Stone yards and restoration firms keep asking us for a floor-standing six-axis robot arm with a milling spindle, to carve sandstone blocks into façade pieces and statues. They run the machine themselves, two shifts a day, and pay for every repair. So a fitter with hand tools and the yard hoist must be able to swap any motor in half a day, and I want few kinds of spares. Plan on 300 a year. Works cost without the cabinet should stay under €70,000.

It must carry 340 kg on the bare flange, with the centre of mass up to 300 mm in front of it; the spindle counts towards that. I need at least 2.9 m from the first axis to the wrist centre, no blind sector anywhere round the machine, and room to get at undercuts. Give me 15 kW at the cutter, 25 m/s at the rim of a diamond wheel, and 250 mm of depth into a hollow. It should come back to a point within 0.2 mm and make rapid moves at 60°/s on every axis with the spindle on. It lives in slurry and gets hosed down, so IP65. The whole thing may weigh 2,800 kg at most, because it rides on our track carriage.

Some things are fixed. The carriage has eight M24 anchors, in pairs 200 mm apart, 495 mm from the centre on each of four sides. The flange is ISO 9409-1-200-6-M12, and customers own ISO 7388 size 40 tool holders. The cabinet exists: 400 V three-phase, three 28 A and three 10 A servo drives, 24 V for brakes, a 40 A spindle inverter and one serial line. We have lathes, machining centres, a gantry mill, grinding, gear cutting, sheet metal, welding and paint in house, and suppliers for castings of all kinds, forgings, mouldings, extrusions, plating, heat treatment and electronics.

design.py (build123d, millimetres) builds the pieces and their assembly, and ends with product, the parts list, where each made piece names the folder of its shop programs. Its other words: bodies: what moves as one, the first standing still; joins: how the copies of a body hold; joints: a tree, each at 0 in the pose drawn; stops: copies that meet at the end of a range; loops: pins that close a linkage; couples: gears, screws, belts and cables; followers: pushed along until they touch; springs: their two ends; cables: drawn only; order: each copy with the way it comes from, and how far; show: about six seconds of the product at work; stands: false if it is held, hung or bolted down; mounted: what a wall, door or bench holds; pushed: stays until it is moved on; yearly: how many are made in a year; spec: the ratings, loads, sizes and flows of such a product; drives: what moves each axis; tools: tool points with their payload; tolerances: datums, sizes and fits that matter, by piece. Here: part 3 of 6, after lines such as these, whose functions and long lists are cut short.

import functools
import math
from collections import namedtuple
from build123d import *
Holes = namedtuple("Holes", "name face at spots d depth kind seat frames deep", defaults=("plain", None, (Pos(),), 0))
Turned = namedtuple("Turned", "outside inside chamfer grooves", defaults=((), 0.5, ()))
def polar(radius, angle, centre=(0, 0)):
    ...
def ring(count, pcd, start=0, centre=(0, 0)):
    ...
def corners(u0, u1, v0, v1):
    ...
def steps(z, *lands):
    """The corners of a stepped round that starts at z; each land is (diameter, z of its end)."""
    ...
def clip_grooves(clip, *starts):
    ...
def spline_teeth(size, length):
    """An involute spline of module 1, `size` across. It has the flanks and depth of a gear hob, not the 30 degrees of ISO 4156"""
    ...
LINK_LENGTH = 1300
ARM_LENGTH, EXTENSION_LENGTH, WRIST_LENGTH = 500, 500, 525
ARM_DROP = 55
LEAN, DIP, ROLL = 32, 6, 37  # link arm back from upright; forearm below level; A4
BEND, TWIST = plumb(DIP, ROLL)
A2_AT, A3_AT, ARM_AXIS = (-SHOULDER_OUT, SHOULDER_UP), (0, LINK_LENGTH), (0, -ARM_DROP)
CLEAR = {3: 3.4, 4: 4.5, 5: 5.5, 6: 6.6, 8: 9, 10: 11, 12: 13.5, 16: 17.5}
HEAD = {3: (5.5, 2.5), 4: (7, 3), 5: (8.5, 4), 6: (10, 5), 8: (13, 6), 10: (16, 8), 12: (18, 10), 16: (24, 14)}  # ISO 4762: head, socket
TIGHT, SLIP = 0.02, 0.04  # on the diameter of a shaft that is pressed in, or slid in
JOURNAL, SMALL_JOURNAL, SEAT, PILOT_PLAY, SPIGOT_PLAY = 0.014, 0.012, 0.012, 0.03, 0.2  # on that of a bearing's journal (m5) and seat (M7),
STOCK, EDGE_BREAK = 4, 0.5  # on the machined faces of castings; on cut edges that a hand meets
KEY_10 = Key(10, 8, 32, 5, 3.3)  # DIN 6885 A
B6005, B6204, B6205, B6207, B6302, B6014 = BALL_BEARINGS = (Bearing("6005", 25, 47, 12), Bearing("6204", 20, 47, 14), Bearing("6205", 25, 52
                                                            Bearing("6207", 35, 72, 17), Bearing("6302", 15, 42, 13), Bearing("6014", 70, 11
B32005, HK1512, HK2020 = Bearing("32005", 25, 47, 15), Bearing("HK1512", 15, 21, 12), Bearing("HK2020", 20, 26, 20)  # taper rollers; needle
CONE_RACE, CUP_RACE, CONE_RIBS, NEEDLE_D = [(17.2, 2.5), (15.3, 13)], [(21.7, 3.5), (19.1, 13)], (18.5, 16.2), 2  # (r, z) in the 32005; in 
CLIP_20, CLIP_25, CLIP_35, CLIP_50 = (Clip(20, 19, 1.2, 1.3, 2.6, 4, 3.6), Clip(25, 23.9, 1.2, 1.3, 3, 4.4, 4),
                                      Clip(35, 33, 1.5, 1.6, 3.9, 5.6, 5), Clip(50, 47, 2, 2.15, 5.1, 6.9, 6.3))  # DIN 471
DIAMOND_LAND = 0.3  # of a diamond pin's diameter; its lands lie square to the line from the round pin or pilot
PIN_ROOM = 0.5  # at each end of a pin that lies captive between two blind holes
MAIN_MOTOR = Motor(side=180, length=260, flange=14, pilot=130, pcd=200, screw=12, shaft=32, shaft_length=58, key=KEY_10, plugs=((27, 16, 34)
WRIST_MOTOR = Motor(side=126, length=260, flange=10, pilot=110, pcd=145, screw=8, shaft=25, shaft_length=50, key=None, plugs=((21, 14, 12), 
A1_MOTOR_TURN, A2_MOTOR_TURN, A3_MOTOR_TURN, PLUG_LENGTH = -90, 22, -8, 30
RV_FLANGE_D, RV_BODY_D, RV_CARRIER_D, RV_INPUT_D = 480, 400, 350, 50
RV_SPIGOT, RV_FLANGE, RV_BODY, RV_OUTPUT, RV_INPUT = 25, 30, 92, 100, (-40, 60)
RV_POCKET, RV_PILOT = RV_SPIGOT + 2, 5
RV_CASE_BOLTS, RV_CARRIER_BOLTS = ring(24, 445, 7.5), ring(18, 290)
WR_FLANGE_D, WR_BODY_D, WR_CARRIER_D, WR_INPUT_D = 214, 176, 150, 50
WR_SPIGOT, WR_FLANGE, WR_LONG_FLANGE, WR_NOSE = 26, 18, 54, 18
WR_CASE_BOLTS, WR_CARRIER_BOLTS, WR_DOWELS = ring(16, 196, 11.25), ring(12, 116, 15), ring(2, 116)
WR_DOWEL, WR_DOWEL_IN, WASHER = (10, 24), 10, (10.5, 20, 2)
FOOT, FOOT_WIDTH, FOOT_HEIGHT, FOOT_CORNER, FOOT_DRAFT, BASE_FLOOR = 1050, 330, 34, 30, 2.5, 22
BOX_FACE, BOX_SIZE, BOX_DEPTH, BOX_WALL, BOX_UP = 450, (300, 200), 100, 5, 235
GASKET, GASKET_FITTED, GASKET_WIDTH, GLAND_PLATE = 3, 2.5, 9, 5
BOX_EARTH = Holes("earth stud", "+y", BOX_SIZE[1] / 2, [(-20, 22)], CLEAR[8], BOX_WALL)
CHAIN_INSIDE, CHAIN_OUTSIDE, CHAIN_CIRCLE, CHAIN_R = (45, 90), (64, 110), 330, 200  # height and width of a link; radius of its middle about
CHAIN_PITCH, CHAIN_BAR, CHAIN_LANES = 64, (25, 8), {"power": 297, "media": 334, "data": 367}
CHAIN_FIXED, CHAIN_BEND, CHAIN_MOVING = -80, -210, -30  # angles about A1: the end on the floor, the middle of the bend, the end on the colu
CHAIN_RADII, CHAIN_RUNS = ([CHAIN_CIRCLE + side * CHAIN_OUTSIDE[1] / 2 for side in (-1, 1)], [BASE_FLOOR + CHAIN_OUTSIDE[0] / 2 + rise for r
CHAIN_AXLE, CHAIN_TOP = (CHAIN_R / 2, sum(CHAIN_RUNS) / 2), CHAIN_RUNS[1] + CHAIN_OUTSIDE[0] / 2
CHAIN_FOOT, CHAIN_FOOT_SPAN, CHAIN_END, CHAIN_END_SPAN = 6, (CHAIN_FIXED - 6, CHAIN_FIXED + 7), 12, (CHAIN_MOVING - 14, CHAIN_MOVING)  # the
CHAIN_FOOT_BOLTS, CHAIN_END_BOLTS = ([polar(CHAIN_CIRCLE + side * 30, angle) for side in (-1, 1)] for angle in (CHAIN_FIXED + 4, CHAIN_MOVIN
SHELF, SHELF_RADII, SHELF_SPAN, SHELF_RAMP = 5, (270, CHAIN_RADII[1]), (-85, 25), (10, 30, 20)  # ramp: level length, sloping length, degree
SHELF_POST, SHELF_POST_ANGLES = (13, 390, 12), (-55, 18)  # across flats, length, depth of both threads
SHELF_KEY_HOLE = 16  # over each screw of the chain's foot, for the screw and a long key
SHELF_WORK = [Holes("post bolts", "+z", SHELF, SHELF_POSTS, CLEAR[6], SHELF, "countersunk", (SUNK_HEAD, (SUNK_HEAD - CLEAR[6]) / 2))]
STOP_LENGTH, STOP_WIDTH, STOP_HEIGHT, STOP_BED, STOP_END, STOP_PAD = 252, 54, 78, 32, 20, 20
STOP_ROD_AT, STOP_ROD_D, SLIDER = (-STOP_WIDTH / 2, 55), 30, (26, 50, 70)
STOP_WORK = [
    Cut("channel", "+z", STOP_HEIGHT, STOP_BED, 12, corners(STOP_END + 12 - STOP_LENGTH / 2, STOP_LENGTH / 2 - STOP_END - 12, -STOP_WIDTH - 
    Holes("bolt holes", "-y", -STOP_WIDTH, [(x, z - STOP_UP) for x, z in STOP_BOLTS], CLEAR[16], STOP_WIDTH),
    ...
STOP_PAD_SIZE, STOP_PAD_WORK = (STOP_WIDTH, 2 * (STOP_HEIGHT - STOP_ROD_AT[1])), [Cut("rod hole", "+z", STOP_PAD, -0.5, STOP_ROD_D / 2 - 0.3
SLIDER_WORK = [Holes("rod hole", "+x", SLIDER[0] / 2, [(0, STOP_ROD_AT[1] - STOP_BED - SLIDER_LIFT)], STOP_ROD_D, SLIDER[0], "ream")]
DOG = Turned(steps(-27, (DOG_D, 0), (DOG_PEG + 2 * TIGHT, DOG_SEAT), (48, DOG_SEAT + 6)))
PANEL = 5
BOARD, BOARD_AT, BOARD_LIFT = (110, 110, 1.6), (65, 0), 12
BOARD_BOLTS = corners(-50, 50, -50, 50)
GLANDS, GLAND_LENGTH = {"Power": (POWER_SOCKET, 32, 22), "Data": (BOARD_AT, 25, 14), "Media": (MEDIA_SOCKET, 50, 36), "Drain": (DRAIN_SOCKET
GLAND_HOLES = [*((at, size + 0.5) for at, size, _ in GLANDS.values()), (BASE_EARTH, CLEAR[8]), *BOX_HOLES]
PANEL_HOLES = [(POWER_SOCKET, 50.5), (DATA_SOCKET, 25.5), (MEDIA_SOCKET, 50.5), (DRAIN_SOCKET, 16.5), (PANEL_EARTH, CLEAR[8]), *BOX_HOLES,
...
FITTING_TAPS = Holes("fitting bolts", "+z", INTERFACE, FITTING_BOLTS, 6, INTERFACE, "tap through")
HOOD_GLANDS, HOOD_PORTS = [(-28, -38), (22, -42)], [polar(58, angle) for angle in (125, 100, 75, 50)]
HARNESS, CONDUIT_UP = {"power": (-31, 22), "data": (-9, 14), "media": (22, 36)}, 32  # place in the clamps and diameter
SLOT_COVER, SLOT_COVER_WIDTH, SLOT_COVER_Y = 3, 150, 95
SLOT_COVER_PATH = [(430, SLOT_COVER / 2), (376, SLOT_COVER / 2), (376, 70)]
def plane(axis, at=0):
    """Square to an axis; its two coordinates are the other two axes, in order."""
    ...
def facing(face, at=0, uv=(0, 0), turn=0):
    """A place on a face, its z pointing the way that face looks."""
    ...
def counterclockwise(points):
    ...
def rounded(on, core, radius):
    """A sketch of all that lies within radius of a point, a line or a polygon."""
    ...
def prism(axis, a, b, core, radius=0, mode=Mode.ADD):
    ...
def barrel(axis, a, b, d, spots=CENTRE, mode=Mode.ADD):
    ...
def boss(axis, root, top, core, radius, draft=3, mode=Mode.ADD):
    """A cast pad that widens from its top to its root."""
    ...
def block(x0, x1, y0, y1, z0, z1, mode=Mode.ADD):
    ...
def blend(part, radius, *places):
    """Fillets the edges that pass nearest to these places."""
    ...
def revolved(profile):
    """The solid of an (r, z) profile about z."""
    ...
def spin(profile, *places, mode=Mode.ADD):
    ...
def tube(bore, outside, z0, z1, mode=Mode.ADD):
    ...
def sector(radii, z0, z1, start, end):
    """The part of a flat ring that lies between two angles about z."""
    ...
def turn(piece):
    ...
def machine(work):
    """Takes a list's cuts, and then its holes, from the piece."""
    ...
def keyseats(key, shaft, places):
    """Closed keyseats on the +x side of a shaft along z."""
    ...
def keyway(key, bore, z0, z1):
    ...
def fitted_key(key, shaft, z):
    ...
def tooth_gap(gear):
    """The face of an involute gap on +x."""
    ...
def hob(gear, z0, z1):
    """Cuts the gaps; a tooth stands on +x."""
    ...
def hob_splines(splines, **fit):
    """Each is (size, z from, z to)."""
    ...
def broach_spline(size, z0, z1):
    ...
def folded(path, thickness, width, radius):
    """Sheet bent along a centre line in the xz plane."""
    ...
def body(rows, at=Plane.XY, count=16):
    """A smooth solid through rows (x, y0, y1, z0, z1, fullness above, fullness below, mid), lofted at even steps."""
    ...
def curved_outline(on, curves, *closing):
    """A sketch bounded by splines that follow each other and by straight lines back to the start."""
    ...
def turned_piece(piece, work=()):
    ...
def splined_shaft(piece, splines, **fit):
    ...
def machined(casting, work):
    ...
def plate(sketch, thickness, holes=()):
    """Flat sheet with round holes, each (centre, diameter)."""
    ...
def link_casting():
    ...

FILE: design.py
def make_link_arm():
    return machined(link_casting(), LINK_WORK)


@functools.cache
def arm_body(wall=0):
    rows = [(x, wall - half, half - wall, z0 + wall, z1 - wall, n, n, -ARM_DROP) for x, half, z0, z1, n in ARM_ROWS]
    return body([(rows[0][0] + wall, *rows[0][1:]), *rows[1:-1], (rows[-1][0] - wall, *rows[-1][1:])], count=12)


@functools.cache
def arm_casting():
    y0, y1, z0, z1 = ARM_TAIL
    tail = corners(y0 + 40, y1 - 40, z0 + 40, z1 - 40)
    with BuildPart() as part:
        add(arm_body())
        barrel("x", -ARM_LENGTH - STOCK, SEAM - ARM_LENGTH, SEAM_D, [ARM_AXIS])
        prism("x", 60, ARM_REAR - 2, tail, 36)
        for pad in REAR_PADS:
            prism("x", ARM_REAR - 24, ARM_REAR + STOCK, pad, 5)
        block(HORN_SEAT_START + 2, 214, -56, 56, HORN_SEATS[0] - STOCK, HORN_SEATS[1] + STOCK)
        prism("y", 50, 100, corners(144, 174, 140, 170), 6)  # feeds the upper horn's block from the A3 flange
        boss("y", -110, A3_MOTOR_FACE - STOCK, MOTOR_PAD, 22)
        for at in PLATE_BOLTS:
            boss("y", -110, PLATE_FACE - STOCK, [at], 14)
        boss("z", 70, BRACKET_FACE, BRACKET_BOLTS, 14)
        boss("z", 160, ARM_BOX_FACE, [(ARM_BOX_AT[0], v) for v in (JUNCTION_EARS[0], 100)], 14)  # runs on into the A3 flange, which feeds it
        prism("y", -72, -48, [LIFTING_EAR, (20, 190), (LIFTING_EAR[0], 190)], 17)
        barrel("y", -80, -40, 16, [LIFTING_EAR], Mode.SUBTRACT)
        add(arm_body(ARM_WALL), mode=Mode.SUBTRACT)
        prism("x", 40, ARM_REAR - 20, tail, 36 - ARM_WALL, Mode.SUBTRACT)
        boss("z", 120, HORN_SEATS[1] - 35, corners(160, 190, -32, 32), 9, mode=Mode.SUBTRACT)  # that block and the pads of motor and bracket are cored from inside
        boss("y", -110, A3_MOTOR_FACE + ARM_WALL, [(-135, -45), (-50, -35), (-55, 15), (-125, 5)], 24, mode=Mode.SUBTRACT)
        boss("z", 60, BRACKET_FACE - 28, corners(-385, -325, -25, 25), 9, mode=Mode.SUBTRACT)
        barrel("x", -ARM_LENGTH - 10, -440, ARM_BORE, [ARM_AXIS], Mode.SUBTRACT)
        spin([(0, 94), (232, 94), (250, 110), (250, A3_FACE + STOCK), (0, A3_FACE + STOCK)], facing("+y"))  # flange for the A3 reducer
        prism("y", 108, 134, GAUGE_LUG, 24)
        prism("y", 106, 130, [*TOOLING_LUG, polar(230, 137), polar(230, 116)], 12)
        barrel("y", A3_FACE - RV_POCKET + STOCK, 160, RV_BODY_D - 2 * STOCK, mode=Mode.SUBTRACT)
        barrel("y", A3_FACE - RV_POCKET - 1, 160, RV_BODY_D - 30, mode=Mode.SUBTRACT)
        barrel("y", -170, -100, MAIN_MOTOR.pilot - 2 * STOCK, mode=Mode.SUBTRACT)
        barrel("x", ARM_REAR - 30, ARM_REAR + 10, WRIST_MOTOR.pilot - 2 * STOCK, REAR_MOTORS, Mode.SUBTRACT)
        blend(part, 8, (-446, -124, 0), (-446, -126, -100), (-316, -132, -100), (-95, 0, 186), (102, 108, -226))  # roots of the bosses
    return part.part


def make_arm_housing():
    return machined(arm_casting(), ARM_WORK)


def ribbed_tube(piece):
    with BuildPart() as part:
        turn(piece)
        for side in (-1, 1):  # along the parting
            boss("x", side * 120, side * 136, [(0, 130), (0, 440)], 4, 25)
    return part.part


def make_arm_extension():
    return machined(ribbed_tube(EXTENSION), EXTENSION_WORK)


@functools.cache
def cowl_body(wall=0):
    x, half, z0, z1, n = COWL_ROWS[-1]
    edge = COWL_EDGE - wall
    rows = [(row[0] - 2 * bool(wall) * (k == 0), *row[1:], min(wall, COWL_FRONT_WALL) if k < 3 else wall) for k, row in enumerate(COWL_ROWS)]
    rows += [(COWL_END - COWL_EDGE + dx, half, z0, z1, n, COWL_EDGE - dz) for dz, dx in (polar(edge, a) for a in (15, 35, 55, 75))]
    reach = COWL_END - wall - rows[-1][0]
    rows[-1] = (rows[-1][0] + reach, *rows[-1][1:])
    return body([(x, less - half, half - less, z0 + less, z1 - less, n, n, COWL_MID) for x, half, z0, z1, n, less in rows], count=26)


def cowl_room():
    with BuildPart() as room:
        add(cowl_body(COWL_WALL))
        block(0, COWL_END, -COWL_CHEEK, COWL_CHEEK, -400, 400, Mode.INTERSECT)
        prism("z", -400, 400, HORN_PAD, HORN_PAD_CORNER, Mode.SUBTRACT)
    return room.part


@functools.cache
def cowl_casting():
    with BuildPart() as part:
        add(cowl_body())
        add(cowl_room(), mode=Mode.SUBTRACT)
        loft([curved_outline(plane("y", y), [outline]) for y, outline in ((-186, SCOOP), (-COWL_CHEEK - 6, NOTCH), (COWL_CHEEK + 6, NOTCH), (186, SCOOP))], ruled=True, mode=Mode.SUBTRACT)
        spin([(0, 147), (415, 147), (520, 171), (900, 171), (900, 200), (0, 200)], facing("+y"), mode=Mode.SUBTRACT)  # lets the link arm pass
        prism("z", HORN_SEATS[1] - STOCK, HORN_BOLT_FACES[1], HORN_PAD, HORN_PAD_CORNER)
        prism("z", HORN_BOLT_FACES[0], HORN_SEATS[0] + STOCK, HORN_PAD, HORN_PAD_CORNER)
        barrel("z", HORN_BOLT_FACES[1], 300, 26, HORN_BOLTS, Mode.SUBTRACT)
        barrel("z", -300, HORN_BOLT_FACES[0], 26, HORN_BOLTS, Mode.SUBTRACT)
        for k in range(-2, 3):  # vents behind the motors
            prism("x", COWL_END - COWL_WALL - 10, COWL_END + 5, [(-55, COWL_MID + 50 * k), (55, COWL_MID + 50 * k)], 11, Mode.SUBTRACT)
    return part.part


def make_cowl():
    return machined(cowl_casting(), COWL_WORK)


def make_wrist_housing():
    return turned_piece(WRIST_HOUSING, WRIST_HOUSING_WORK)

def leg_outline(on):
    with BuildSketch(on) as sketch:
        with Locations((LEG_REAR / 2, 0)):
            RectangleRounded(LEG_REAR, 2 * LEG_HALF, LEG_CORNER)
        Circle(LEG_END_R)
    return sketch.sketch


@functools.cache
def fork_casting():
    with BuildPart() as part:
        extrude(leg_outline(plane("y")), LEG_OUT + STOCK, both=True)
        spin([(0, FORK_FRONT - STOCK), (97, FORK_FRONT - STOCK), (FORK_R, 300), (FORK_R, FORK_REAR + 3 + STOCK), (0, FORK_REAR + 3 + STOCK)], facing("+x"))
        block(-120, FORK_FRONT - STOCK, -LEG_IN - 1, LEG_IN, -120, 120, Mode.SUBTRACT)
        barrel("y", -LEG_IN - 2, 2 - LEG_IN, WR_CARRIER_D + 2)  # pad for the A5 reducer
        prism("y", LEG_IN, A5_GAUGE.at, [A5_GAUGE_AT, (-85, 0)], 12)  # ear for the gauge
        barrel("x", 150, CAVITY_FLOOR - 2, CAVITY_D, mode=Mode.SUBTRACT)
        for side in (-1, 1):
            prism("y", side * (LEG_FLOOR + STOCK), side * 170, [(0, 0), (APEX, 0)], LEG_POCKET_R, Mode.SUBTRACT)
        barrel("y", -130, 130, SLEEVE_D - 2 * STOCK, [(APEX, 0)], Mode.SUBTRACT)
        blend(part, 6, *((APEX, y, LEG_HALF) for y in (-52, 52)))
    return part.part


def make_fork():
    return machined(fork_casting(), FORK_WORK)


@functools.cache
def swing_casting():
    r = SWING_D / 2
    with BuildPart() as part:
        prism("x", -170, -40, corners(48 - NECK_FLAT, NECK_FLAT - 48, 48 - NECK_FLAT, NECK_FLAT - 48), 48)
        barrel("x", A6_FACE - STOCK, -164, NECK_D)
        spin([(0, -80), (r, -80), (r, 55), (r - 12, 84), (r - 30, 94), (74, 96), (72, SWING_FAR + STOCK), (0, SWING_FAR + STOCK)], facing("+y"))
        barrel("y", -120, A5_FACE - STOCK, SWING_D + 6, mode=Mode.SUBTRACT)
        spin([(0, -80), (WR_BODY_D / 2 - STOCK, -80), (WR_BODY_D / 2 - STOCK, 52), (72, TRUNNION_Y - 7), (50, TRUNNION_Y - 7), (50, 110), (0, 110)], facing("+y"), mode=Mode.SUBTRACT)
        spin([(0, -200), (80, -200), (80, -160), (62, -134), (60, -LEG_FLOOR - STOCK), (0, -LEG_FLOOR - STOCK)], facing("+x"), mode=Mode.SUBTRACT)
        barrel("x", -130, -50, SLEEVE_D - 2 * STOCK, mode=Mode.SUBTRACT)
        blend(part, 6, *((-164, y, z) for y, z in ring(4, 2 * NECK_FLAT)), *((-67, 0, z) for z in (-NECK_FLAT, NECK_FLAT)))
        prism("y", NECK_FLAT + 4, A6_HOLDER_FACE + 2, corners(A6_FACE + 2, -168, -7, 7), 3)  # pad for the A6 gauge
    return part.part


def make_swing_body():
    return machined(swing_casting(), SWING_WORK)


# ================================================================ turned, milled and sheet pieces
def make_stop_bracket():
    with BuildPart() as part:
        block(-STOP_LENGTH / 2, STOP_LENGTH / 2, -STOP_WIDTH, 0, 0, STOP_HEIGHT)
        machine(STOP_WORK)
    return part.part


def make_stop_slider():
    with BuildPart() as part:
        Box(*SLIDER, align=(Align.CENTER, Align.CENTER, Align.MIN))
        machine(SLIDER_WORK)
    return part.part


def make_stop_pad():
    return machined(plate(Rectangle(*STOP_PAD_SIZE), STOP_PAD), STOP_PAD_WORK)


def make_stop_dog():
    return turned_piece(DOG)


def make_buffer_block():
    with BuildPart() as part:
        end = [(x, BUFFER_AT[1] + (x - BUFFER_AT[0]) * math.tan(math.radians(BUFFER_ANGLE))) for x in BLOCK_X]
        prism("z", 0, BLOCK_HIGH, [*end, *((x, -y) for x, y in end[::-1])])
        machine(BLOCK_WORK)
    return part.part


def make_buffer_seat():
    with BuildPart() as part:
        prism("y", -BUFFER_SEAT_WIDTH / 2, BUFFER_SEAT_WIDTH / 2, BUFFER_SEAT)
        machine(BUFFER_SEAT_WORK)
    return part.part


def gauge_holder(axis):
    with BuildPart() as part:
        block(-HOLDER_END, HOLDER_BOLTS[axis][-1] + HOLDER_END, -HOLDER[0] / 2, HOLDER[0] / 2, 0, HOLDER[1])
        machine(HOLDER_WORK[axis])
    return part.part


def make_a4_gauge_holder():
    return gauge_holder("A4")


def make_a6_gauge_holder():
    return gauge_holder("A6")


def box_tube(sizes, wall, length):
    with BuildPart() as part:
        with BuildSketch():
            RectangleRounded(*sizes, 2 * wall)
            RectangleRounded(*(size - 2 * wall for size in sizes), wall, mode=Mode.SUBTRACT)
        extrude(amount=length)
    return part.part


def make_connector_box():
    return machined(box_tube(BOX_SIZE, BOX_WALL, BOX_DEPTH), [BOX_EARTH])


def make_gland_plate():
    return plate(RectangleRounded(*BOX_SIZE, 2 * BOX_WALL), GLAND_PLATE, GLAND_HOLES)


def make_box_gasket():
    with BuildPart() as part:
        with BuildSketch():
            RectangleRounded(*BOX_SIZE, 2 * BOX_WALL)
            RectangleRounded(*(size - 2 * GASKET_WIDTH for size in BOX_SIZE), BOX_WALL, mode=Mode.SUBTRACT)
        extrude(amount=GASKET)
    return part.part


def make_rating_plate():
    return plate(RectangleRounded(*RATING_PLATE[:2], 3), RATING_PLATE[2], [(at, CLEAR[6]) for at in RATING_BOLTS])


def make_connector_panel():
    return plate(RectangleRounded(*BOX_SIZE, 2 * BOX_WALL), PANEL, PANEL_HOLES)


def make_resolver_board():
    return plate(Rectangle(*BOARD[:2]), BOARD[2], [(at, 3.2) for at in BOARD_BOLTS])


def make_slot_cover():
    with BuildPart() as part:
        folded(SLOT_COVER_PATH, SLOT_COVER, SLOT_COVER_WIDTH, SLOT_COVER)
        barrel("z", 0, SLOT_COVER, CLEAR[8], [(x, y - SLOT_COVER_Y) for x, y in SLOT_BOLTS], Mode.SUBTRACT)
    return part.part


def make_chain_driver():
    with BuildPart() as part:
        folded(DRIVER_PATH, DRIVER, DRIVER_WIDTH, DRIVER)
        barrel("z", 0, DRIVER, CLEAR[6], DRIVER_HOLES, Mode.SUBTRACT)
        machine(DRIVER_WORK)
    return part.part


def shelf_ends():
    """The middle of each end of the shelf's arc, x pointing off it."""
    return [Pos(*polar(sum(SHELF_RADII) / 2, angle)) * Rot(0, 0, angle + turn) for angle, turn in zip(SHELF_SPAN, (-90, 90))]


def make_glide_shelf():
    level, slope, angle = SHELF_RAMP
    with BuildPart() as ramp:
        folded([(0, SHELF / 2), (level, SHELF / 2), polar(slope, -angle, (level, SHELF / 2))], SHELF, SHELF_RADII[1] - SHELF_RADII[0], SHELF)
    with BuildPart() as part:
        sector(SHELF_RADII, 0, SHELF, *SHELF_SPAN)
        add([end * ramp.part for end in shelf_ends()])
        barrel("z", 0, SHELF, SHELF_KEY_HOLE, CHAIN_FOOT_BOLTS, Mode.SUBTRACT)
        machine(SHELF_WORK)
    return part.part


def make_pivot_pin():
    return turned_piece(PIVOT_PIN, PIVOT_PIN_WORK)


def make_lug_pin():
    return turned_piece(LUG_PIN, LUG_PIN_WORK)


def make_eye_spacer():
    return turned_piece(EYE_SPACER)


def make_pin_cap():
    return turned_piece(PIN_CAP)


def make_hub_cover():
    return plate(Circle(HUB_COVER_D / 2), HUB_COVER, [(at, CLEAR[6]) for at in HUB_COVER_BOLTS])


def make_a3_coupling():
    with BuildPart() as part:
        turn(A3_COUPLING)
        keyway(KEY_10, MAIN_MOTOR.shaft, 0, A3_COUPLING_LENGTH)
        machine(A3_COUPLING_WORK)
    return part.part


def make_shaft_coupling():
    with BuildPart() as part:
        turn(COUPLING)
        broach_spline(SPLINE, 0, COUPLING_LENGTH)
        machine(COUPLING_WORK)
    return part.part


A3_SHAFT_WORK = keyseats(KEY_10, MAIN_MOTOR.shaft, (KEY_IN, A3_SHAFT_LENGTH - KEY_IN))


def make_a3_shaft():
    return turned_piece(A3_SHAFT, A3_SHAFT_WORK)


def make_drive_shaft():
    return splined_shaft(DRIVE_SHAFT, DRIVE_SHAFT_SPLINES, backlash=COUPLING_PLAY)


def make_stub_shaft():
    return splined_shaft(STUB, STUB_SPLINES)


def make_a5_input_shaft():
    return splined_shaft(A5_SHAFT, A5_SHAFT_SPLINES)


def make_a6_input_shaft():
    return splined_shaft(A6_SHAFT, A6_SHAFT_SPLINES)


def make_a6_rod():
    return splined_shaft(ROD, ROD_SPLINES)


def make_a5_tube():
    return splined_shaft(TUBE, TUBE_SPLINES)


def pinion(axis):
    with BuildPart() as part:
        turn(PINION_BLANKS[axis])
        hob(PINION, WHEEL_X[axis], WHEEL_X[axis] + PINION.width)
        hob_splines(PINION_SPLINES)
    return part.part


def spur_gear(blank, gear, splined=True):
    z0, (bore, z1) = blank.inside[0][1], blank.inside[-1]
    with BuildPart() as part:
        turn(blank)
        hob(gear, z1 - gear.width, z1)
        if splined:
            broach_spline(bore + BROACHED, z0, z1)
    return part.part


def make_a4_pinion():
    return pinion("A4")


def make_a5_pinion():
    return pinion("A5")


def make_a6_pinion():
    return pinion("A6")


def make_a4_wheel():
    return spur_gear(WHEEL_BLANKS["A4"], WHEEL)


def make_a5_wheel():
    return spur_gear(WHEEL_BLANKS["A5"], WHEEL)


def make_a6_wheel():
    return spur_gear(WHEEL_BLANKS["A6"], WHEEL)


def make_leg_gear():
    return spur_gear(LEG_GEAR_BLANK, LEG_GEAR)


def make_idler_gear():
    return spur_gear(IDLER_BLANK, LEG_GEAR, splined=False)


def make_idler_pin():
    return turned_piece(IDLER_PIN, IDLER_PIN_WORK)


def make_gear_spacer():
    return turned_piece(SPACER)


def make_input_plate():
    return turned_piece(INPUT_PLATE, INPUT_PLATE_WORK)


def make_bearing_cartridge():
    return turned_piece(CARTRIDGE, CARTRIDGE_WORK)


def front_cover_outline():
    with BuildSketch() as sketch:
        Circle(FRONT_COVER_D / 2)
        Rectangle(FRONT_COVER_D + 2, 2 * LEG_HALF, mode=Mode.INTERSECT)
    return sketch.sketch


def make_fork_front_cover():
    return machined(plate(front_cover_outline(), FRONT_COVER), FRONT_COVER_WORK)


def make_near_leg_cover():
    return machined(plate(leg_outline(Plane.XY), LEG_COVER), NEAR_COVER_WORK)


def make_far_leg_cover():
    return machined(plate(leg_outline(Plane.XY), LEG_COVER), FAR_COVER_WORK)


def make_a5_cap():
    return turned_piece(A5_CAP, A5_CAP_WORK)


def make_tool_flange():
    return turned_piece(TOOL_FLANGE, [*TOOL_FLANGE_WORK, FLANGE_NOTCH])


def make_pilot_ring():
    return turned_piece(PILOT_RING, PILOT_RING_WORK)


def make_centring_ring():
    return turned_piece(CENTRING_RING)


def make_spindle_adapter():
    return machined(plate(rounded(Plane.XY, ADAPTER_OUTLINE, 0), ADAPTER), ADAPTER_WORK)


def make_arbor():
    with BuildPart() as part:
        turn(ARBOR)
        spin(ARBOR_VEE, mode=Mode.SUBTRACT)
        machine(ARBOR_WORK + ARBOR_SLOTS)
    return part.part


def make_hose_post():
    return turned_piece(POST, POST_WORK)


def make_retractor_bracket():
    with BuildPart() as part:
        folded(BRACKET_PATH, BRACKET, BRACKET_WIDTH, BRACKET)
        barrel("z", BRACKET_FACE, BRACKET_FACE + BRACKET, CLEAR[8], BRACKET_BOLTS, Mode.SUBTRACT)
        machine(BRACKET_WORK)
    return part.part


def retractor_outline():
    with BuildSketch() as sketch:
        Rectangle(RETRACTOR_LENGTH, 2 * RETRACTOR_R, align=(Align.MIN, Align.CENTER))
        with Locations((RETRACTOR_LENGTH, 0)):
            Circle(RETRACTOR_R)
    return sketch.sketch


def make_retractor_tray():
    return plate(retractor_outline(), TRAY, [*((at, CLEAR[8]) for at in TRAY_BOLTS), *((at, CLEAR[6]) for at in LID_BOLTS)])


def make_retractor_lid():
    return plate(retractor_outline(), SHEET, [(at, CLEAR[6]) for at in LID_BOLTS])


def make_retractor_wall():
    r = RETRACTOR_R - SHEET
    with BuildPart() as part:
        extrude(retractor_outline(), RETRACTOR_HIGH - TRAY)
        prism("z", 0, RETRACTOR_HIGH, [(-r, 0), (RETRACTOR_LENGTH, 0)], r, Mode.SUBTRACT)
        for z, width in WALL_SLOT_WIDTHS.items():
            prism("y", -RETRACTOR_R, RETRACTOR_R, [(x, z) for x in WALL_SLOT], width / 2, Mode.SUBTRACT)
    return part.part


def make_retractor_rail():
    return box_tube(RAIL, RAIL_WALL, RAIL_LENGTH)


def make_retractor_front():
    return plate(Rectangle(2 * RETRACTOR_R, RETRACTOR_HIGH + SHEET, align=(Align.CENTER, Align.MIN)), RETRACTOR_FRONT, [(at, HOSE_WAY_D) for at in HOSE_WAYS])


def make_interface_plate():
    return machined(plate(rounded(Plane.XY, INTERFACE_OUTLINE, INTERFACE_CORNER), INTERFACE, [(at, CLEAR[8]) for at in PLATE_BOLTS]), [FITTING_TAPS])


# ================================================================ bought parts
@functools.cache
def screw(d, length, button=False):
    """ISO 4762, or ISO 7380 with a button head."""
    head, socket = HEAD[d]
    top = [(0.875 * d, 0), (0.875 * d, 0.1 * d), (0.65 * d, 0.4 * d), (0.4 * d, 0.55 * d)] if button else [(head / 2, 0), (head / 2, 0.9 * d), (head / 2 - 0.1 * d, d)]
    with BuildPart() as part:
        spin([(0, -length), (d / 2 - 0.5, -length), (d / 2, 0.5 - length), (d / 2, 0), *top, (0, top[-1][1])])
        with BuildSketch(plane("z", top[-1][1])):
            RegularPolygon(socket * (0.35 if button else 0.5), 6, major_radius=False)
        extrude(amount=-0.55 * top[-1][1], mode=Mode.SUBTRACT)
    return part.part


def sunk_screw(d, length):
    """ISO 10642."""
    with BuildPart() as part:
        spin([(0, -length), (d / 2 - 0.5, -length), (d / 2, 0.5 - length), (d / 2, -0.62 * d), (1.12 * d, 0), (0, 0)])
        with BuildSketch():
            RegularPolygon(d / 3, 6, major_radius=False)
        extrude(amount=-0.4 * d, mode=Mode.SUBTRACT)
    return part.part


def round_part(*profile):
    """Solid about z, from the (r, z) corners of its outside."""
    return revolved([(0, profile[0][1]), *profile, (0, profile[-1][1])])


def sleeve(bore, outside, z0, z1):
    return revolved(corners(bore / 2, outside / 2, z0, z1))


def hexagon(across, length, bore):
    with BuildPart() as part:
        with BuildSketch():
            RegularPolygon(across / 2, 6, major_radius=False)
            Circle(bore / 2, mode=Mode.SUBTRACT)
        extrude(amount=length)
    return part.part


def lock_nut():
    """ISO 7040 M8."""
    with BuildPart() as part:
        add(hexagon(13, 6.8, 8))
        spin([(4, 6.8), (6.1, 6.8), (5.2, 9.2), (4, 9.2)])
    return part.part


def grub(d, length):
    """ISO 4026."""
    return round_part((d / 2 - 1, -length), (d / 2, 1 - length), (d / 2, 0))


def dowel(d, length):
    """ISO 2338, m6."""
    return turned_piece(Turned(steps(0, (d + SEAT, length))))

def diamond_pin(d, length, head):
    """An m6 shank over a g6 head, which is relieved to two lands on y."""
    with BuildPart() as part:
        turn(Turned(steps(0, (d - SEAT, head - 1), (d - 0.6, head), (d + SEAT, length))))
        flank = [(0.4 * d, 0), (DIAMOND_LAND * d / 2, 0.42 * d), (DIAMOND_LAND * d / 2, d), (d, d)]
        for side in (-1, 1):
            prism("z", 0, head - 0.5, [(side * x, y) for x, y in flank] + [(side * x, -y) for x, y in flank[:0:-1]], mode=Mode.SUBTRACT)
    return part.part


def pull_pin(pin):
    """A pin of the wrist, tapped M6 for the puller as in ISO 8735."""
    with BuildPart() as part:
        add(pin)
        barrel("z", WR_DOWEL[1] - 12, WR_DOWEL[1], 6, mode=Mode.SUBTRACT)
    return part.part


def gauge_cartridge(reach):
    return round_part((0.5, -reach), (1.5, 1 - reach), (1.5, 2 - reach), (4, 2 - reach), (4, 0), (8, 0), (8, 5), (7, 5), (7, 16))


def stop_buffer():
    with BuildPart() as part:
        with BuildSketch():
            RectangleRounded(*BUFFER[:2], 4)
        extrude(amount=BUFFER[2])
        chamfer(part.edges().group_by(Axis.Z)[-1], 2)
        barrel("z", -14, 0, 10)
    return part.part


def cable_gland(name):
    _, size, line = GLANDS[name]
    r = size / 2
    return revolved([(line / 2 + 0.25, -13), (r, -13), (r, 0), (r + 3, 0), (r + 3, 6), (r + 1, 6), (r + 1, 10), (r + 3, 10), (r + 3, GLAND_LENGTH - 5), (r - 1, GLAND_LENGTH), (line / 2 + 0.25, GLAND_LENGTH)])


def gland_nut(name):
    size = GLANDS[name][1]
    return hexagon(size + 5, 5, size)


def cable_entry():
    with BuildPart() as part:
        prism("z", 0, ENTRY, corners(SLOT_X - 41, SLOT_X + 41, -76, 116), 8)
        barrel("z", 0, ENTRY, CLEAR[6], ENTRY_BOLTS, Mode.SUBTRACT)
        for line, y in SLOT_LINES.items():
            barrel("z", 0, ENTRY, HARNESS[line][1] + 0.5, [(SLOT_X, y)], Mode.SUBTRACT)
    return part.part


def energy_chain():
    """x points to the middle of its bend. The side bands are drawn without their joints, and the separators are left out"""
    high, outer, (offset, _) = CHAIN_OUTSIDE[0], CHAIN_RADII[1], CHAIN_AXLE
    step, count = math.degrees(CHAIN_PITCH / CHAIN_CIRCLE), round(math.pi * CHAIN_R / CHAIN_PITCH)
    links = [Pos(0, *polar(CHAIN_R, angle, CHAIN_AXLE)) * Rot(angle + 90, 0, 0) for angle in (90 + 180 * (k + 0.5) / count for k in range(count))]
    with BuildPart() as part:
        for z, end in zip(CHAIN_RUNS, (CHAIN_FIXED - CHAIN_BEND, CHAIN_MOVING - CHAIN_BEND)):
            sector(CHAIN_RADII, z - high / 2, z + high / 2, 0, end)
            links += [Pos(0, 0, z) * Rot(0, 0, end - step * (k + 0.5)) for k in range(round((end - math.degrees(offset / CHAIN_CIRCLE)) / step))]
        block(0, outer, 0, offset, 0, CHAIN_TOP, Mode.SUBTRACT)
        with BuildSketch(plane("x")) as bend:
            with Locations(CHAIN_AXLE):
                Circle(CHAIN_R + high / 2)
                Circle(CHAIN_R - high / 2, mode=Mode.SUBTRACT)
                Rectangle(2 * CHAIN_R, 3 * CHAIN_R, align=(Align.MIN, Align.CENTER), mode=Mode.SUBTRACT)
        extrude(bend.sketch, outer, (1, 0, 0))
        tube(2 * CHAIN_CIRCLE - CHAIN_INSIDE[1], 2 * CHAIN_CIRCLE + CHAIN_INSIDE[1], 0, CHAIN_TOP + 1, Mode.SUBTRACT)
        with Locations(*(link * Pos(CHAIN_CIRCLE, 0, side * (CHAIN_INSIDE[0] + CHAIN_BAR[1]) / 2) for link in links for side in (-1, 1))):
            Box(2 * CHAIN_OUTSIDE[1], *CHAIN_BAR)  # cross bars
        tube(*(2 * r for r in CHAIN_RADII), 0, CHAIN_TOP + 1, Mode.INTERSECT)
        sector(CHAIN_RADII, BASE_FLOOR, BASE_FLOOR + CHAIN_FOOT, *(angle - CHAIN_BEND for angle in CHAIN_FOOT_SPAN))
        barrel("z", BASE_FLOOR, BASE_FLOOR + CHAIN_FOOT, CLEAR[6], [Vector(at).rotate(Axis.Z, -CHAIN_BEND) for at in CHAIN_FOOT_BOLTS], Mode.SUBTRACT)
    return part.part


def chain_end():
    with BuildPart() as part:
        sector(CHAIN_RADII, DRIVER_UNDER - CHAIN_END, DRIVER_UNDER, *CHAIN_END_SPAN)
        machine([CHAIN_END_TAPS])
    return part.part


def shelf_post():
    across, length, depth = SHELF_POST
    with BuildPart() as part:
        prism("z", 0, length, ring(6, across / math.cos(math.radians(30))))
        barrel("z", -depth, 0, 6)
        barrel("z", length - depth - 3, length, 6, mode=Mode.SUBTRACT)
    return part.part


def o_ring(bore, cord):
    with BuildPart() as part:
        Torus((bore + cord) / 2, cord / 2)
    return part.part


def circlip(clip):
    """Sprung into a groove that starts at z = 0; it thins toward its lugs."""
    floor, out = clip.groove / 2, math.copysign(1, clip.seat - clip.groove)
    edges = [(floor, 0), (floor + 0.8 * out * clip.band, 0.2 * out * clip.band)]
    with BuildPart() as part:
        with BuildSketch(plane("z", (clip.slot - clip.thick) / 2)):
            for (r, centre), mode in zip(sorted(edges, reverse=True), (Mode.ADD, Mode.SUBTRACT)):
                with Locations((0, centre)):
                    Circle(r, mode=mode)
            eyes = floor + out * (clip.lug / 2 + 0.05)
            with Locations(*(polar(eyes, side * math.degrees(math.asin((clip.gap + 0.8 * clip.lug) / 2 / eyes)) - 90) for side in (-1, 1))):
                Circle(clip.lug / 2)
                Circle(1, mode=Mode.SUBTRACT)
            Rectangle(clip.gap, clip.seat, align=(Align.CENTER, Align.MAX), mode=Mode.SUBTRACT)
        extrude(amount=clip.thick)
    return part.part


def earth_lug():
    with BuildPart() as part:
        prism("z", 0, 2, [(0, 0), (7, 0)], 6.25)
        barrel("x", 11.75, 20.75, 6.8, [(0, 3.5)])
        barrel("z", 0, 2, 8.4, mode=Mode.SUBTRACT)
    return part.part


def parallel_key(key):
    return plate(SlotOverall(key.length, key.width), key.height)


def bearing_ring(bearing, inner):
    """The inner ring carries the row of balls, as a ridge that runs in the outer ring's groove."""
    race, w = (bearing.bore + bearing.outside) / 4 + (-0.02 if inner else 0.02), bearing.width
    seat = (bearing.bore if inner else bearing.outside) / 2
    return revolved([(seat, 0), (race, 0), (race, 0.25 * w), (race + 0.2 * w, 0.4 * w), (race + 0.2 * w, 0.6 * w), (race, 0.75 * w), (race, w), (seat, w)])


def taper_cone():
    (large, small), r, w = CONE_RIBS, B32005.bore / 2, B32005.width
    return revolved([(r, 0), (large, 0), (large, CONE_RACE[0][1]), *CONE_RACE, (small, CONE_RACE[1][1]), (small, w), (r, w)])


def taper_cup():
    r, w = B32005.outside / 2, B32005.width
    return revolved([*CUP_RACE, (CUP_RACE[1][0], w), (r, w), (r, CUP_RACE[0][1])])


def taper_rollers():
    """Rollers and needles are drawn as the ring that they sweep"""
    return revolved([*((r + SLIP / 2, z) for r, z in CONE_RACE), *((r - SLIP / 2, z) for r, z in CUP_RACE[::-1])])


def needle_cup(bearing):
    lip, race, r, w = bearing.bore / 2 + 0.7, bearing.bore / 2 + NEEDLE_D, bearing.outside / 2, bearing.width
    return revolved([(lip, 0), (r, 0), (r, w), (lip, w), (lip, w - 1), (race, w - 1), (race, 1), (lip, 1)])


def needles(bearing):
    return sleeve(bearing.bore + SLIP / 2, bearing.bore + 2 * NEEDLE_D - SLIP / 2, 1.1, bearing.width - 1.1)


def lip_seal(shaft, outside, z0, z1):
    r, big, w = shaft / 2, outside / 2, z1 - z0
    return revolved([(r + 2, z0), (big, z0), (big, z1), (big - 2.5, z1), (big - 2.5, z0 + 2.5), (r + 3.5, z0 + 2.5), (r + 3.5, z1), (r + 2, z1), (r, z0 + 0.75 * w), (r, z0 + 0.6 * w)])


def end_cap(bore, width, wall=2.5, oversize=0.3):
    """A rubber-covered steel cup, its closed face at z = 0."""
    r = (bore + oversize) / 2
    return revolved([(0, 0), (r, 0), (r, 1 - width), (r - 0.5, -width), (r - wall, -width), (r - wall, -wall), (0, -wall)])


def motor_stations(motor):
    """z of the end of the stator frame and of the end shield, and the frame's bore."""
    return -0.72 * motor.length, -0.88 * motor.length, motor.side - 20


def motor_housing(motor):
    frame_end, _, bore = motor_stations(motor)
    notch = motor.side - motor.pcd / math.sqrt(2) + HEAD[motor.screw][0] + 5
    with BuildPart() as part:
        with BuildSketch():
            RectangleRounded(motor.side, motor.side, motor.screw + 4)
        extrude(amount=-motor.flange)
        with BuildSketch(plane("z", -motor.flange)):
            Rectangle(motor.side, motor.side)
            with GridLocations(motor.side, motor.side, 2, 2):
                RectangleRounded(notch, notch, 0.25 * notch, mode=Mode.SUBTRACT)
        extrude(amount=frame_end + motor.flange)
        barrel("z", 0, 3.5, motor.pilot - SLIP)
        barrel("z", frame_end, -20, bore, mode=Mode.SUBTRACT)
        barrel("z", -20, -4, 2 * motor.shaft + 8, mode=Mode.SUBTRACT)
        barrel("z", -4, 4, motor.shaft + 5, mode=Mode.SUBTRACT)
        barrel("z", -motor.flange, 0, CLEAR[motor.screw], ring(4, motor.pcd, 45), Mode.SUBTRACT)
    return part.part


def motor_plugs(motor):
    """The knees of the angled power and resolver plugs, z the way their leads leave: sideways on the main motors, rearward on the others."""
    frame_end, shield_end, _ = motor_stations(motor)
    return [Pos(motor.side / 2 + out, y, (frame_end + shield_end) / 2) * Rot(motor.swivel, 0, 0) for _, out, y in motor.plugs]


def motor_shield(motor):
    frame_end, shield_end, bore = motor_stations(motor)
    notch = motor.side - motor.pcd / math.sqrt(2) + HEAD[motor.screw][0] + 5
    with BuildPart() as part:
        with BuildSketch(plane("z", frame_end)):
            Rectangle(motor.side, motor.side)
            with GridLocations(motor.side, motor.side, 2, 2):
                RectangleRounded(notch, notch, 0.25 * notch, mode=Mode.SUBTRACT)
        extrude(amount=shield_end - frame_end)
        chamfer(part.edges().group_by(Axis.Z)[0], 3)
        for knee, (d, *_) in zip(motor_plugs(motor), motor.plugs):
            x, y, z = knee.position
            barrel("x", motor.side / 2 - 2, x + d / 2 + 1, d + 1, [(y, z)])
            spin(corners(0, d / 2 - 1, 0, PLUG_LENGTH), knee)
        barrel("z", frame_end - 14, frame_end, 2 * motor.shaft + 8, mode=Mode.SUBTRACT)
        barrel("z", shield_end, frame_end - 14, bore - 24, mode=Mode.SUBTRACT)
    return part.part


def motor_cap(motor):
    _, shield_end, _ = motor_stations(motor)
    side, face = 0.72 * motor.side, 10 - motor.length
    with BuildPart() as part:
        with BuildSketch(plane("z", shield_end)) as outline:
            Rectangle(side, side)
            chamfer(outline.vertices(), 0.2 * side)
        extrude(amount=face - shield_end)
        chamfer(part.edges().group_by(Axis.Z)[0], 4)
        with BuildSketch(plane("z", shield_end)):  # lower step, notched for the screws
            for angle in (0, 90):
                RectangleRounded(0.9 * motor.side, 0.5 * motor.side, 4, rotation=angle)
        extrude(amount=0.45 * (face - shield_end))
        barrel("z", -motor.length, face, 0.22 * motor.side)  # over the shaft end for the release tool
        barrel("z", face - 3, face, 8, ring(4, 0.92 * side, 45))
        barrel("z", face + 3, shield_end, 0.8 * side, mode=Mode.SUBTRACT)
    return part.part


def motor_stator(motor):
    frame_end, _, bore = motor_stations(motor)
    r, gap, z0, z1 = bore / 2, 0.3 * bore + 0.8, frame_end + 34, -24
    return revolved([(gap + 4, z0), (r - 5, z0), (r - 5, z0 + 14), (r, z0 + 14), (r, z1 - 14), (r - 5, z1 - 14), (r - 5, z1), (gap + 4, z1), (gap, z1 - 14), (gap, z0 + 14)])


def motor_rotor(motor):
    frame_end, _, bore = motor_stations(motor)
    journal = motor.shaft + 3
    with BuildPart() as part:
        turn(Turned(steps(15 - motor.length, (20, frame_end - 16), (journal, frame_end + 25), (bore - 40, frame_end + 30), (journal + 8, frame_end + 48),
                          (0.6 * bore, -38), (journal + 8, -18.05), (journal, 0), (motor.shaft - TIGHT if motor.key else SPLINE_TIP, motor.shaft_length)), chamfer=1))
        if motor.key:
            fitted_key(motor.key, motor.shaft, motor.shaft_length - KEY_IN)
        else:
            hob(spline_teeth(motor.shaft, COUPLED), motor.shaft_length - COUPLED, motor.shaft_length)
    return part.part


def motor_brake(motor):
    frame_end, _, bore = motor_stations(motor)
    return sleeve(motor.shaft + 12, bore - 20, frame_end, frame_end + 24.7)


def motor_resolver(motor):
    frame_end, shield_end, bore = motor_stations(motor)
    return revolved([(10.5, frame_end - 17), (bore / 2 - 12, frame_end - 17), (bore / 2 - 12, frame_end - 20), (26, frame_end - 20), (26, shield_end), (10.5, shield_end)])


def motor_bearing(motor):
    return sleeve(motor.shaft + 3 + SLIP, 2 * motor.shaft + 8, -14, 0)


RV_OUTPUT_TAPS = Holes("output bolts", "+z", RV_OUTPUT, RV_CARRIER_BOLTS, 16, 30, "tap")


def main_reducer_case():
    with BuildPart() as part:
        turn(Turned(steps(-RV_SPIGOT, (RV_BODY_D - PILOT_PLAY, 0), (RV_FLANGE_D, RV_FLANGE), (RV_BODY_D, RV_BODY)), steps(-RV_SPIGOT, (380, 6), (346, 52), (380, RV_BODY)), 1))
        barrel("z", 0, RV_FLANGE, CLEAR[16], RV_CASE_BOLTS, Mode.SUBTRACT)
    return part.part


def main_reducer_carrier():
    """The two-part carrier with its cranks and lobed discs, which run in the case's ring of pins."""
    return turned_piece(Turned(steps(-22, (320, 6.05), (344, 28), (320, 30), (344, 51.95), (320, 78.05), (RV_CARRIER_D - PILOT_PLAY, RV_OUTPUT)),
                               steps(-22, (RV_INPUT_D + 0.1, 35.95), (61, 47.05), (RV_INPUT_D + 0.1, RV_OUTPUT)), 1), [RV_OUTPUT_TAPS])


def main_reducer_input():
    with BuildPart() as part:
        turn(Turned(steps(RV_INPUT[0], (RV_INPUT_D, 36), (60, 47), (RV_INPUT_D, RV_INPUT[1])), chamfer=1))
        barrel("z", RV_INPUT[0], 16, MAIN_MOTOR.shaft, mode=Mode.SUBTRACT)
        keyway(KEY_10, MAIN_MOTOR.shaft, RV_INPUT[0], 16)
    return part.part


def wrist_output_taps(flange):
    return Holes("output bolts", "+z", flange + WR_NOSE, WR_CARRIER_BOLTS, 10, 20, "tap")


def wrist_reducer_case(flange):
    top = flange + WR_NOSE - 4
    with BuildPart() as part:
        turn(Turned(steps(-WR_SPIGOT, (WR_BODY_D - PILOT_PLAY, 0), (WR_FLANGE_D, flange), (WR_BODY_D, top)),
                    steps(-WR_SPIGOT, (WR_INPUT_D + 0.4, -23), (WR_CARRIER_D + SLIP, -12.05), (164, 8.05), (WR_CARRIER_D + SLIP, top)), 1))
        barrel("z", 0, flange, CLEAR[8], WR_CASE_BOLTS, Mode.SUBTRACT)
    return part.part


def wrist_reducer_carrier(flange):
    top = flange + WR_NOSE
    return turned_piece(Turned(steps(-22, (WR_CARRIER_D - SLIP, -12), (163, 8), (WR_CARRIER_D - SLIP, top)),
                               steps(-22, (WR_INPUT_D + 0.1, -0.05), (61, 10.05), (WR_INPUT_D + 0.1, top - 2), (64, top))),
                        [wrist_output_taps(flange), Holes("dowel holes", "+z", top, WR_DOWELS, WR_DOWEL[0], WR_DOWEL_IN + 1, "flat")])


def wrist_reducer_input(flange):
    with BuildPart() as part:
        turn(Turned(steps(-WR_SPIGOT, (WR_INPUT_D, 0), (60, 10), (WR_INPUT_D, flange + 14))))
        broach_spline(SPLINE, -WR_SPIGOT, flange + 14)
    return part.part


def hollow_reducer_input():
    seat, top = A4_FACE - WHEEL_X["A4"], WR_FLANGE + 14
    end = seat - WHEEL.width - 6
    with BuildPart() as part:
        turn(Turned(steps(end, (WR_INPUT_D, seat), (56, -28), (WR_INPUT_D, 0), (60, 10), (WR_INPUT_D, top)), steps(end, (38, top)),
                    grooves=clip_grooves(CLIP_50, seat - WHEEL.width - CLIP_50.slot)))
        hob(spline_teeth(WR_INPUT_D, seat - end), end, seat)
    return part.part


def bevel_gear(gear, hub, size=SPLINE, nose=(34, BEVEL_NOSE)):
    """A straight mitre gear with a tooth on +x; z runs from the apex. hub: the lands behind the teeth; nose: diameter and z of the face under its circlip."""
    r, slant = gear.module * gear.teeth / 2, math.sqrt(0.5)
    toe = 1 - gear.width * slant / r
    cone = lambda share, rise: (share * (r + rise * gear.module * slant), share * (r - rise * gear.module * slant))
    front, back = cone(toe, -1.5), cone(1, -2.5)
    sections = [Plane((0, 0, 2 * r * share), (1, 0, -1), (1, 0, 1)) * tooth_gap(gear._replace(module=gear.module * share, teeth=gear.teeth / slant, backlash=gear.backlash * share))
                for share in (toe - 0.1, 1.1)]
    gap = Solid.make_loft([face.outer_wire() for face in sections], True)
    with BuildPart() as part:
        spin([(0, nose[1]), (nose[0] / 2, nose[1]), (nose[0] / 2, front[1]), front, cone(toe, 1), cone(1, 1), back, *((d / 2, z) for d, z in steps(back[1], *hub)), (0, hub[-1][1])])
        add([Rot(0, 0, (k + 0.5) * 360 / gear.teeth) * gap for k in range(gear.teeth)], mode=Mode.SUBTRACT)
        broach_spline(size, 0, hub[-1][1])
        barrel("z", nose[1] + BEVEL_SPLINE_END - BEVEL_NOSE, hub[-1][1] + 1, size + SLIP, mode=Mode.SUBTRACT)  # pilot on the ground shaft
    return part.part


def eye_bearing(bearing):
    """The bore of a spherical plain bearing along x, and the room beside its outer ring. Its rings are drawn as one with the eye"""
    barrel("x", -EYE_WIDTH, EYE_WIDTH, bearing.bore, mode=Mode.SUBTRACT)
    spin(corners(bearing.bore / 2 + 6, bearing.outside / 2, bearing.width / 2, EYE_WIDTH / 2), facing("+x"), facing("-x"), mode=Mode.SUBTRACT)


def balancer_barrel():
    with BuildPart() as part:
        turn(Turned(steps(45, (BORE + 20, 400), (BORE + 34, BARREL_END - 30), (BORE - 10, BARREL_END)), chamfer=3))
        barrel("x", -EYE_WIDTH / 2, EYE_WIDTH / 2, BARREL_EYE_D)
        block(-40, -EYE_WIDTH / 2, -70, 70, 0, 60, Mode.SUBTRACT)
        block(EYE_WIDTH / 2, 70, -70, 70, 0, 62, Mode.SUBTRACT)
        prism("z", VESSEL_SPAN[1], VESSEL_SPAN[1] + 45, [(0, 30), *VESSELS], 30)  # manifold
        barrel("z", VESSEL_SPAN[1] + 40, BORE_SPAN[1] + 10, 34, [(0, GALLERY_Y)])  # gallery to the head
        barrel("z", VESSEL_SPAN[1] + 45, VESSEL_SPAN[1] + 72, 63, [(0, 150)])  # pressure gauge
        eye_bearing(GE60)
        barrel("z", *BORE_SPAN, BORE, mode=Mode.SUBTRACT)
        barrel("y", -BORE, 0, 4, [(0, BORE_SPAN[0] + 2.5)], Mode.SUBTRACT)  # vents the dry side
        barrel("z", VESSEL_SPAN[1], VESSEL_SPAN[1] + 40, VESSEL_THREAD, VESSELS, Mode.SUBTRACT)
        for at in VESSELS:  # oil ways
            prism("z", VESSEL_SPAN[1] + 28, VESSEL_SPAN[1] + 40, [(0, GALLERY_Y), at], OIL_WAY / 2 + 1, Mode.SUBTRACT)
        barrel("z", VESSEL_SPAN[1] + 34, BORE_SPAN[1] - 2, OIL_WAY, [(0, GALLERY_Y)], Mode.SUBTRACT)
        prism("z", BORE_SPAN[1] - OIL_WAY, BORE_SPAN[1], [(0, 30), (0, GALLERY_Y)], OIL_WAY / 2 + 1, Mode.SUBTRACT)
        barrel("z", BORE_SPAN[1], BARREL_END, ROD_D + 0.06, mode=Mode.SUBTRACT)
    return part.part


def balancer_rod():
    with BuildPart() as part:
        turn(Turned(steps(-ROD_LENGTH, (BORE - 0.06, 40 - ROD_LENGTH), (ROD_D, -30))))
        barrel("x", -EYE_WIDTH / 2, EYE_WIDTH / 2, ROD_EYE_D)
        eye_bearing(GE70)
    return part.part


def accumulator():
    z0, z1 = VESSEL_SPAN
    with BuildPart() as part:
        barrel("z", z0, z1 - 15, VESSEL_D)
        fillet(part.edges().filter_by(GeomType.CIRCLE), 42)
        barrel("z", z1 - 16, z1, 50)
        barrel("z", z1, z1 + 24, VESSEL_THREAD)
        barrel("z", z0 - 34, z0 + 1, 22)  # gas valve
        spin([(0, z0 + 16), (45, z0 + 16), (68, z0 + 44), (68, z1 - 60), (45, z1 - 32), (8, z1 - 32), (8, z1 + 24), (0, z1 + 24)], mode=Mode.SUBTRACT)
    return part.part


SPINDLE_TAPS = Holes("mounting bolts", "+x", SPINDLE_SIDE / 2, SPINDLE_BOLTS, 12, 22, "tap")
SPINDLE_BEARINGS, DISC_SPRINGS = (-340, -305, 30), (-100, 110)


def spindle_housing():
    z0, z1 = SPINDLE_Z
    with BuildPart() as part:
        block(-SPINDLE_SIDE / 2, SPINDLE_SIDE / 2, -SPINDLE_SIDE / 2, SPINDLE_SIDE / 2, z0, z1)
        chamfer(part.edges().filter_by(Axis.Z), 4)
        turn(Turned(steps(NOSE_END - 6, (120, NOSE_END), (NOSE_D, z0 - 20), (NOSE_D + 14, z0 - 10), (NOSE_D - 10, z0)), chamfer=3))
        barrel("z", NOSE_END - 7, NOSE_END, 12, ring(8, 152, 22.5))
        tube(NOSE_D - 2, NOSE_D + 2, NOSE_END + 20, NOSE_END + 22, Mode.SUBTRACT)  # seam of the bearing cap
        spin([(0, z0 - 52), (16, z0 - 26), (16, z0 - 1), (0, z0 - 1)], *(Pos(*at) for at in ring(4, NOSE_D + 10)), mode=Mode.SUBTRACT)  # key room at the flange's screws
        barrel("y", -SPINDLE_SIDE / 2, 4 - SPINDLE_SIDE / 2, 6, [(88, z0 + 40)], Mode.SUBTRACT)  # plug of the nozzle's water way
        spin([(0, NOSE_END - 6), *((d / 2, z) for d, z in steps(NOSE_END - 6, (90, -340), (B6014.outside, -255), (156, 20), (B6014.outside, z1))), (0, z1)], mode=Mode.SUBTRACT)
        machine([SPINDLE_TAPS, Holes("dowel holes", "+x", SPINDLE_SIDE / 2, SPINDLE_DOWELS, SPINDLE_PIN[0], SPINDLE_PIN_OUT + PIN_ROOM, "flat")])
    return part.part


def spindle_hood():
    with BuildPart() as part:
        barrel("z", SPINDLE_Z[1], HOOD_TOP, HOOD_D)
        fillet(part.edges().group_by(Axis.Z)[-1], 6)
        barrel("z", HOOD_TOP, HOOD_TOP + 60, 30, HOOD_GLANDS)
        barrel("z", HOOD_TOP, HOOD_TOP + 20, 18, HOOD_PORTS)
        barrel("z", SPINDLE_Z[1], HOOD_TOP - 6, HOOD_D - 10, mode=Mode.SUBTRACT)
        barrel("z", HOOD_TOP - 6, HOOD_TOP, 40, mode=Mode.SUBTRACT)
    return part.part


def spindle_shaft():
    with BuildPart() as part:
        turn(Turned(steps(GAUGE_LINE, (88.9, -340.05), (B6014.bore, -200), (99, -35), (B6014.bore, 50.05), (84, 64), (56, 150)),
                    [(TAPER_D, GAUGE_LINE), *steps(TAPER_END, (TAPER_TIP, TAPER_END + 2), (38, TAPER_END + 4.5)),
                     *steps(TAPER_END + 18, (29, TAPER_END + 62), (20.04, DISC_SPRINGS[0]), (41, 150))], 0.3))
        for slot in ARBOR_SLOTS:  # drive dogs
            side = math.copysign(1, slot.floor)
            block(slot.floor + side, side * 42, -7.95, 7.95, GAUGE_LINE - 14, GAUGE_LINE)
    return part.part


def spindle_drawbar():
    """Disc springs pull it up, and the jaws on its head draw the stud in. The release cylinder pushes it down, and the jaws open into the shaft's recess."""
    start, top = TAPER_END + 18, HOOD_TOP - 20
    return turned_piece(Turned(steps(start, (6.96, TAPER_END + 34), (18.6, TAPER_END + 46), (14.5, TAPER_END + 53), (20, DISC_SPRINGS[1]), (40, 125), (20, 170), (14, top)), steps(start, (5, top)), 0.3))


def gripper_jaw():
    with BuildPart() as part:
        with BuildSketch(Plane.XZ.rotated((0, 0, -30))):
            Polygon(*counterclockwise(JAW), align=None)
        revolve(axis=Axis.Z, revolution_arc=60)
    return part.part


def pull_stud():
    with BuildPart() as part:
        spin(PULL_STUD)
        for side in (-1, 1):  # flats for a 19 spanner
            block(side * 9.5, side * 12, -12, 12, 0, 4, Mode.SUBTRACT)
    return part.part


def coolant_nozzle():
    beads = [corner for k in range(5) for corner in ((6, -16 * k - 14), (10, -16 * k - 22), (9, -16 * k - 27))]
    return round_part((3, -108), *beads[::-1], (9, -13), (9, 0))


def ribbed_collar(length, ribs):
    lands = [land for k in range(ribs) for land in ((HOSE_D + 22, length * (k + 0.6) / ribs), (HOSE_D + 40, length * (k + 1) / ribs))]
    turn(Turned(steps(0, (HOSE_D + 40, 6), *lands), steps(0, (HOSE_D + 1, length)), 1.5))


def hose_clamp():
    with BuildPart() as part:
        ribbed_collar(100, 3)
        block(HOLDER_TAPS.at, -HOSE_D / 2 - 6, -40, 40, -14, 18)
        barrel("y", -40, 40, POST_D, [(POST_AT, 0)], Mode.SUBTRACT)
        machine([HOLDER_TAPS])
    return part.part


def hose_outlet(length, ribs):
    with BuildPart() as part:
        ribbed_collar(length, ribs)
        tube(HOSE_D + 1, HOSE_WAY_D, -HOLDER_THREAD, 0)
        with GridLocations(HOSE_WAY_D, HOSE_WAY_D, 2, 2):  # ears and screw heads that join its halves
            Cylinder(10, 6, align=(Align.CENTER, Align.CENTER, Align.MIN))
            Cylinder(5, 11, align=(Align.CENTER, Align.CENTER, Align.MIN))
    return part.part


def conduit_clamp():
    with BuildPart() as part:
        prism("z", 0, 10, [(-60, 0), (60, 0)], 16)
        prism("y", -15, 15, corners(-38, 38, 12, 48), 10)
        barrel("z", 0, 10, CLEAR[8], [(-60, 0), (60, 0)], Mode.SUBTRACT)
        for x, d in HARNESS.values():
            barrel("y", -16, 16, d + 1, [(x, CONDUIT_UP)], Mode.SUBTRACT)
    return part.part


def conduit_holder():
    d = HARNESS["media"][1]
    with BuildPart() as part:
        barrel("x", -12, 12, d + 8, [(HOLDER_FOOT, HOLDER_OUT)])
        prism("z", 0, 5, [(0, 0), (0, HOLDER_FOOT)], 10)
        barrel("x", -12, 12, d + 1, [(HOLDER_FOOT, HOLDER_OUT)], Mode.SUBTRACT)
        barrel("z", 0, 5, CLEAR[5], mode=Mode.SUBTRACT)
    return part.part


def junction_box():
    with BuildPart() as part:
        prism("z", 0, 56, corners(-38, 38, -40, 40), 8)
        prism("z", 0, 6, [(0, v) for v in JUNCTION_EARS], 12)
        barrel("z", 0, 6, CLEAR[8], [(0, v) for v in JUNCTION_EARS], Mode.SUBTRACT)
    return part.part


def panel_socket(thread):
    return round_part((thread / 2 - 2, -34), (thread / 2 - 2, -18), (thread / 2, -18), (thread / 2, 0), (thread / 2 + 6, 0), (thread / 2 + 6, 5), (thread / 2 + 1, 5), (thread / 2 + 1, 34))


def fitting_foot(at, length, width):
    prism("z", 0, 8, corners(4 - length / 2, length / 2 - 4, 4 - width / 2, width / 2 - 4), 4)
    barrel("z", 0, 8, CLEAR[6], [FEET[at], [-v for v in FEET[at]]], Mode.SUBTRACT)


def valve_island():
    with BuildPart() as part:
        fitting_foot(VALVES_AT, 106, 110)
        block(-36, 36, -52, 52, 8, 26)
        for y in (-39, -13, 13, 39):
            block(-30, 34, y - 11, y + 11, 26, 52)
            barrel("z", 52, 68, 17, [(18, y)])
            barrel("x", -48, -30, 13, [(y, 40)])
    return part.part


def manifold():
    with BuildPart() as part:
        fitting_foot(MANIFOLD_AT, 50, 114)
        block(-23, 23, -40, 40, 8, 58)
        for y in (-26, 0, 26):
            barrel("x", -50, 50, 20, [(y, 44)])
            barrel("z", 58, 66, 16, [(0, y)])
    return part.part


def regulator():
    with BuildPart() as part:
        fitting_foot(REGULATOR_AT, 66, 38)
        block(-18, 18, -18, 18, 8, 48)
        barrel("y", -95, 48, 32, [(0, 28)])
        barrel("z", 14, 44, 42, [(0, 66)])  # gauge
    return part.part


def water_valve():
    with BuildPart() as part:
        fitting_foot(WATER_AT, 18, 62)
        block(-28, 28, -15, 15, 8, 48)
        barrel("x", -100, 55, 22, [(0, 34)])
        block(-92, -52, -16, 16, 20, 62)
    return part.part


def diamond_wheel():
    with BuildPart() as part:
        barrel("z", -WHEEL_THICK, 0, WHEEL_D)
        with Locations((0, 0, -WHEEL_THICK / 2)), PolarLocations(WHEEL_D / 2, WHEEL_SEGMENTS):
            Box(20, 4, WHEEL_THICK, mode=Mode.SUBTRACT)
        barrel("z", 0, 22, 20)
        barrel("z", -WHEEL_THICK, 22, 8, mode=Mode.SUBTRACT)  # water way
    return part.part


# ================================================================ places
WORLD, SHOULDER = Pos(), Pos(A2_AT[0], 0, A2_AT[1])
LINK = SHOULDER * Rot(0, LEAN, 0)
ARM = LINK * Pos(0, 0, LINK_LENGTH) * Rot(0, -LEAN - DIP, 0)
WRIST = ARM * Pos(-ARM_LENGTH - EXTENSION_LENGTH - WRIST_LENGTH, 0, -ARM_DROP)
FORK = WRIST * Rot(ROLL, 0, 0)
SWING = FORK * Rot(0, BEND, 0)
TOOL = SWING * Rot(TWIST, 0, 0)
INLINE = WRIST * facing("+x")
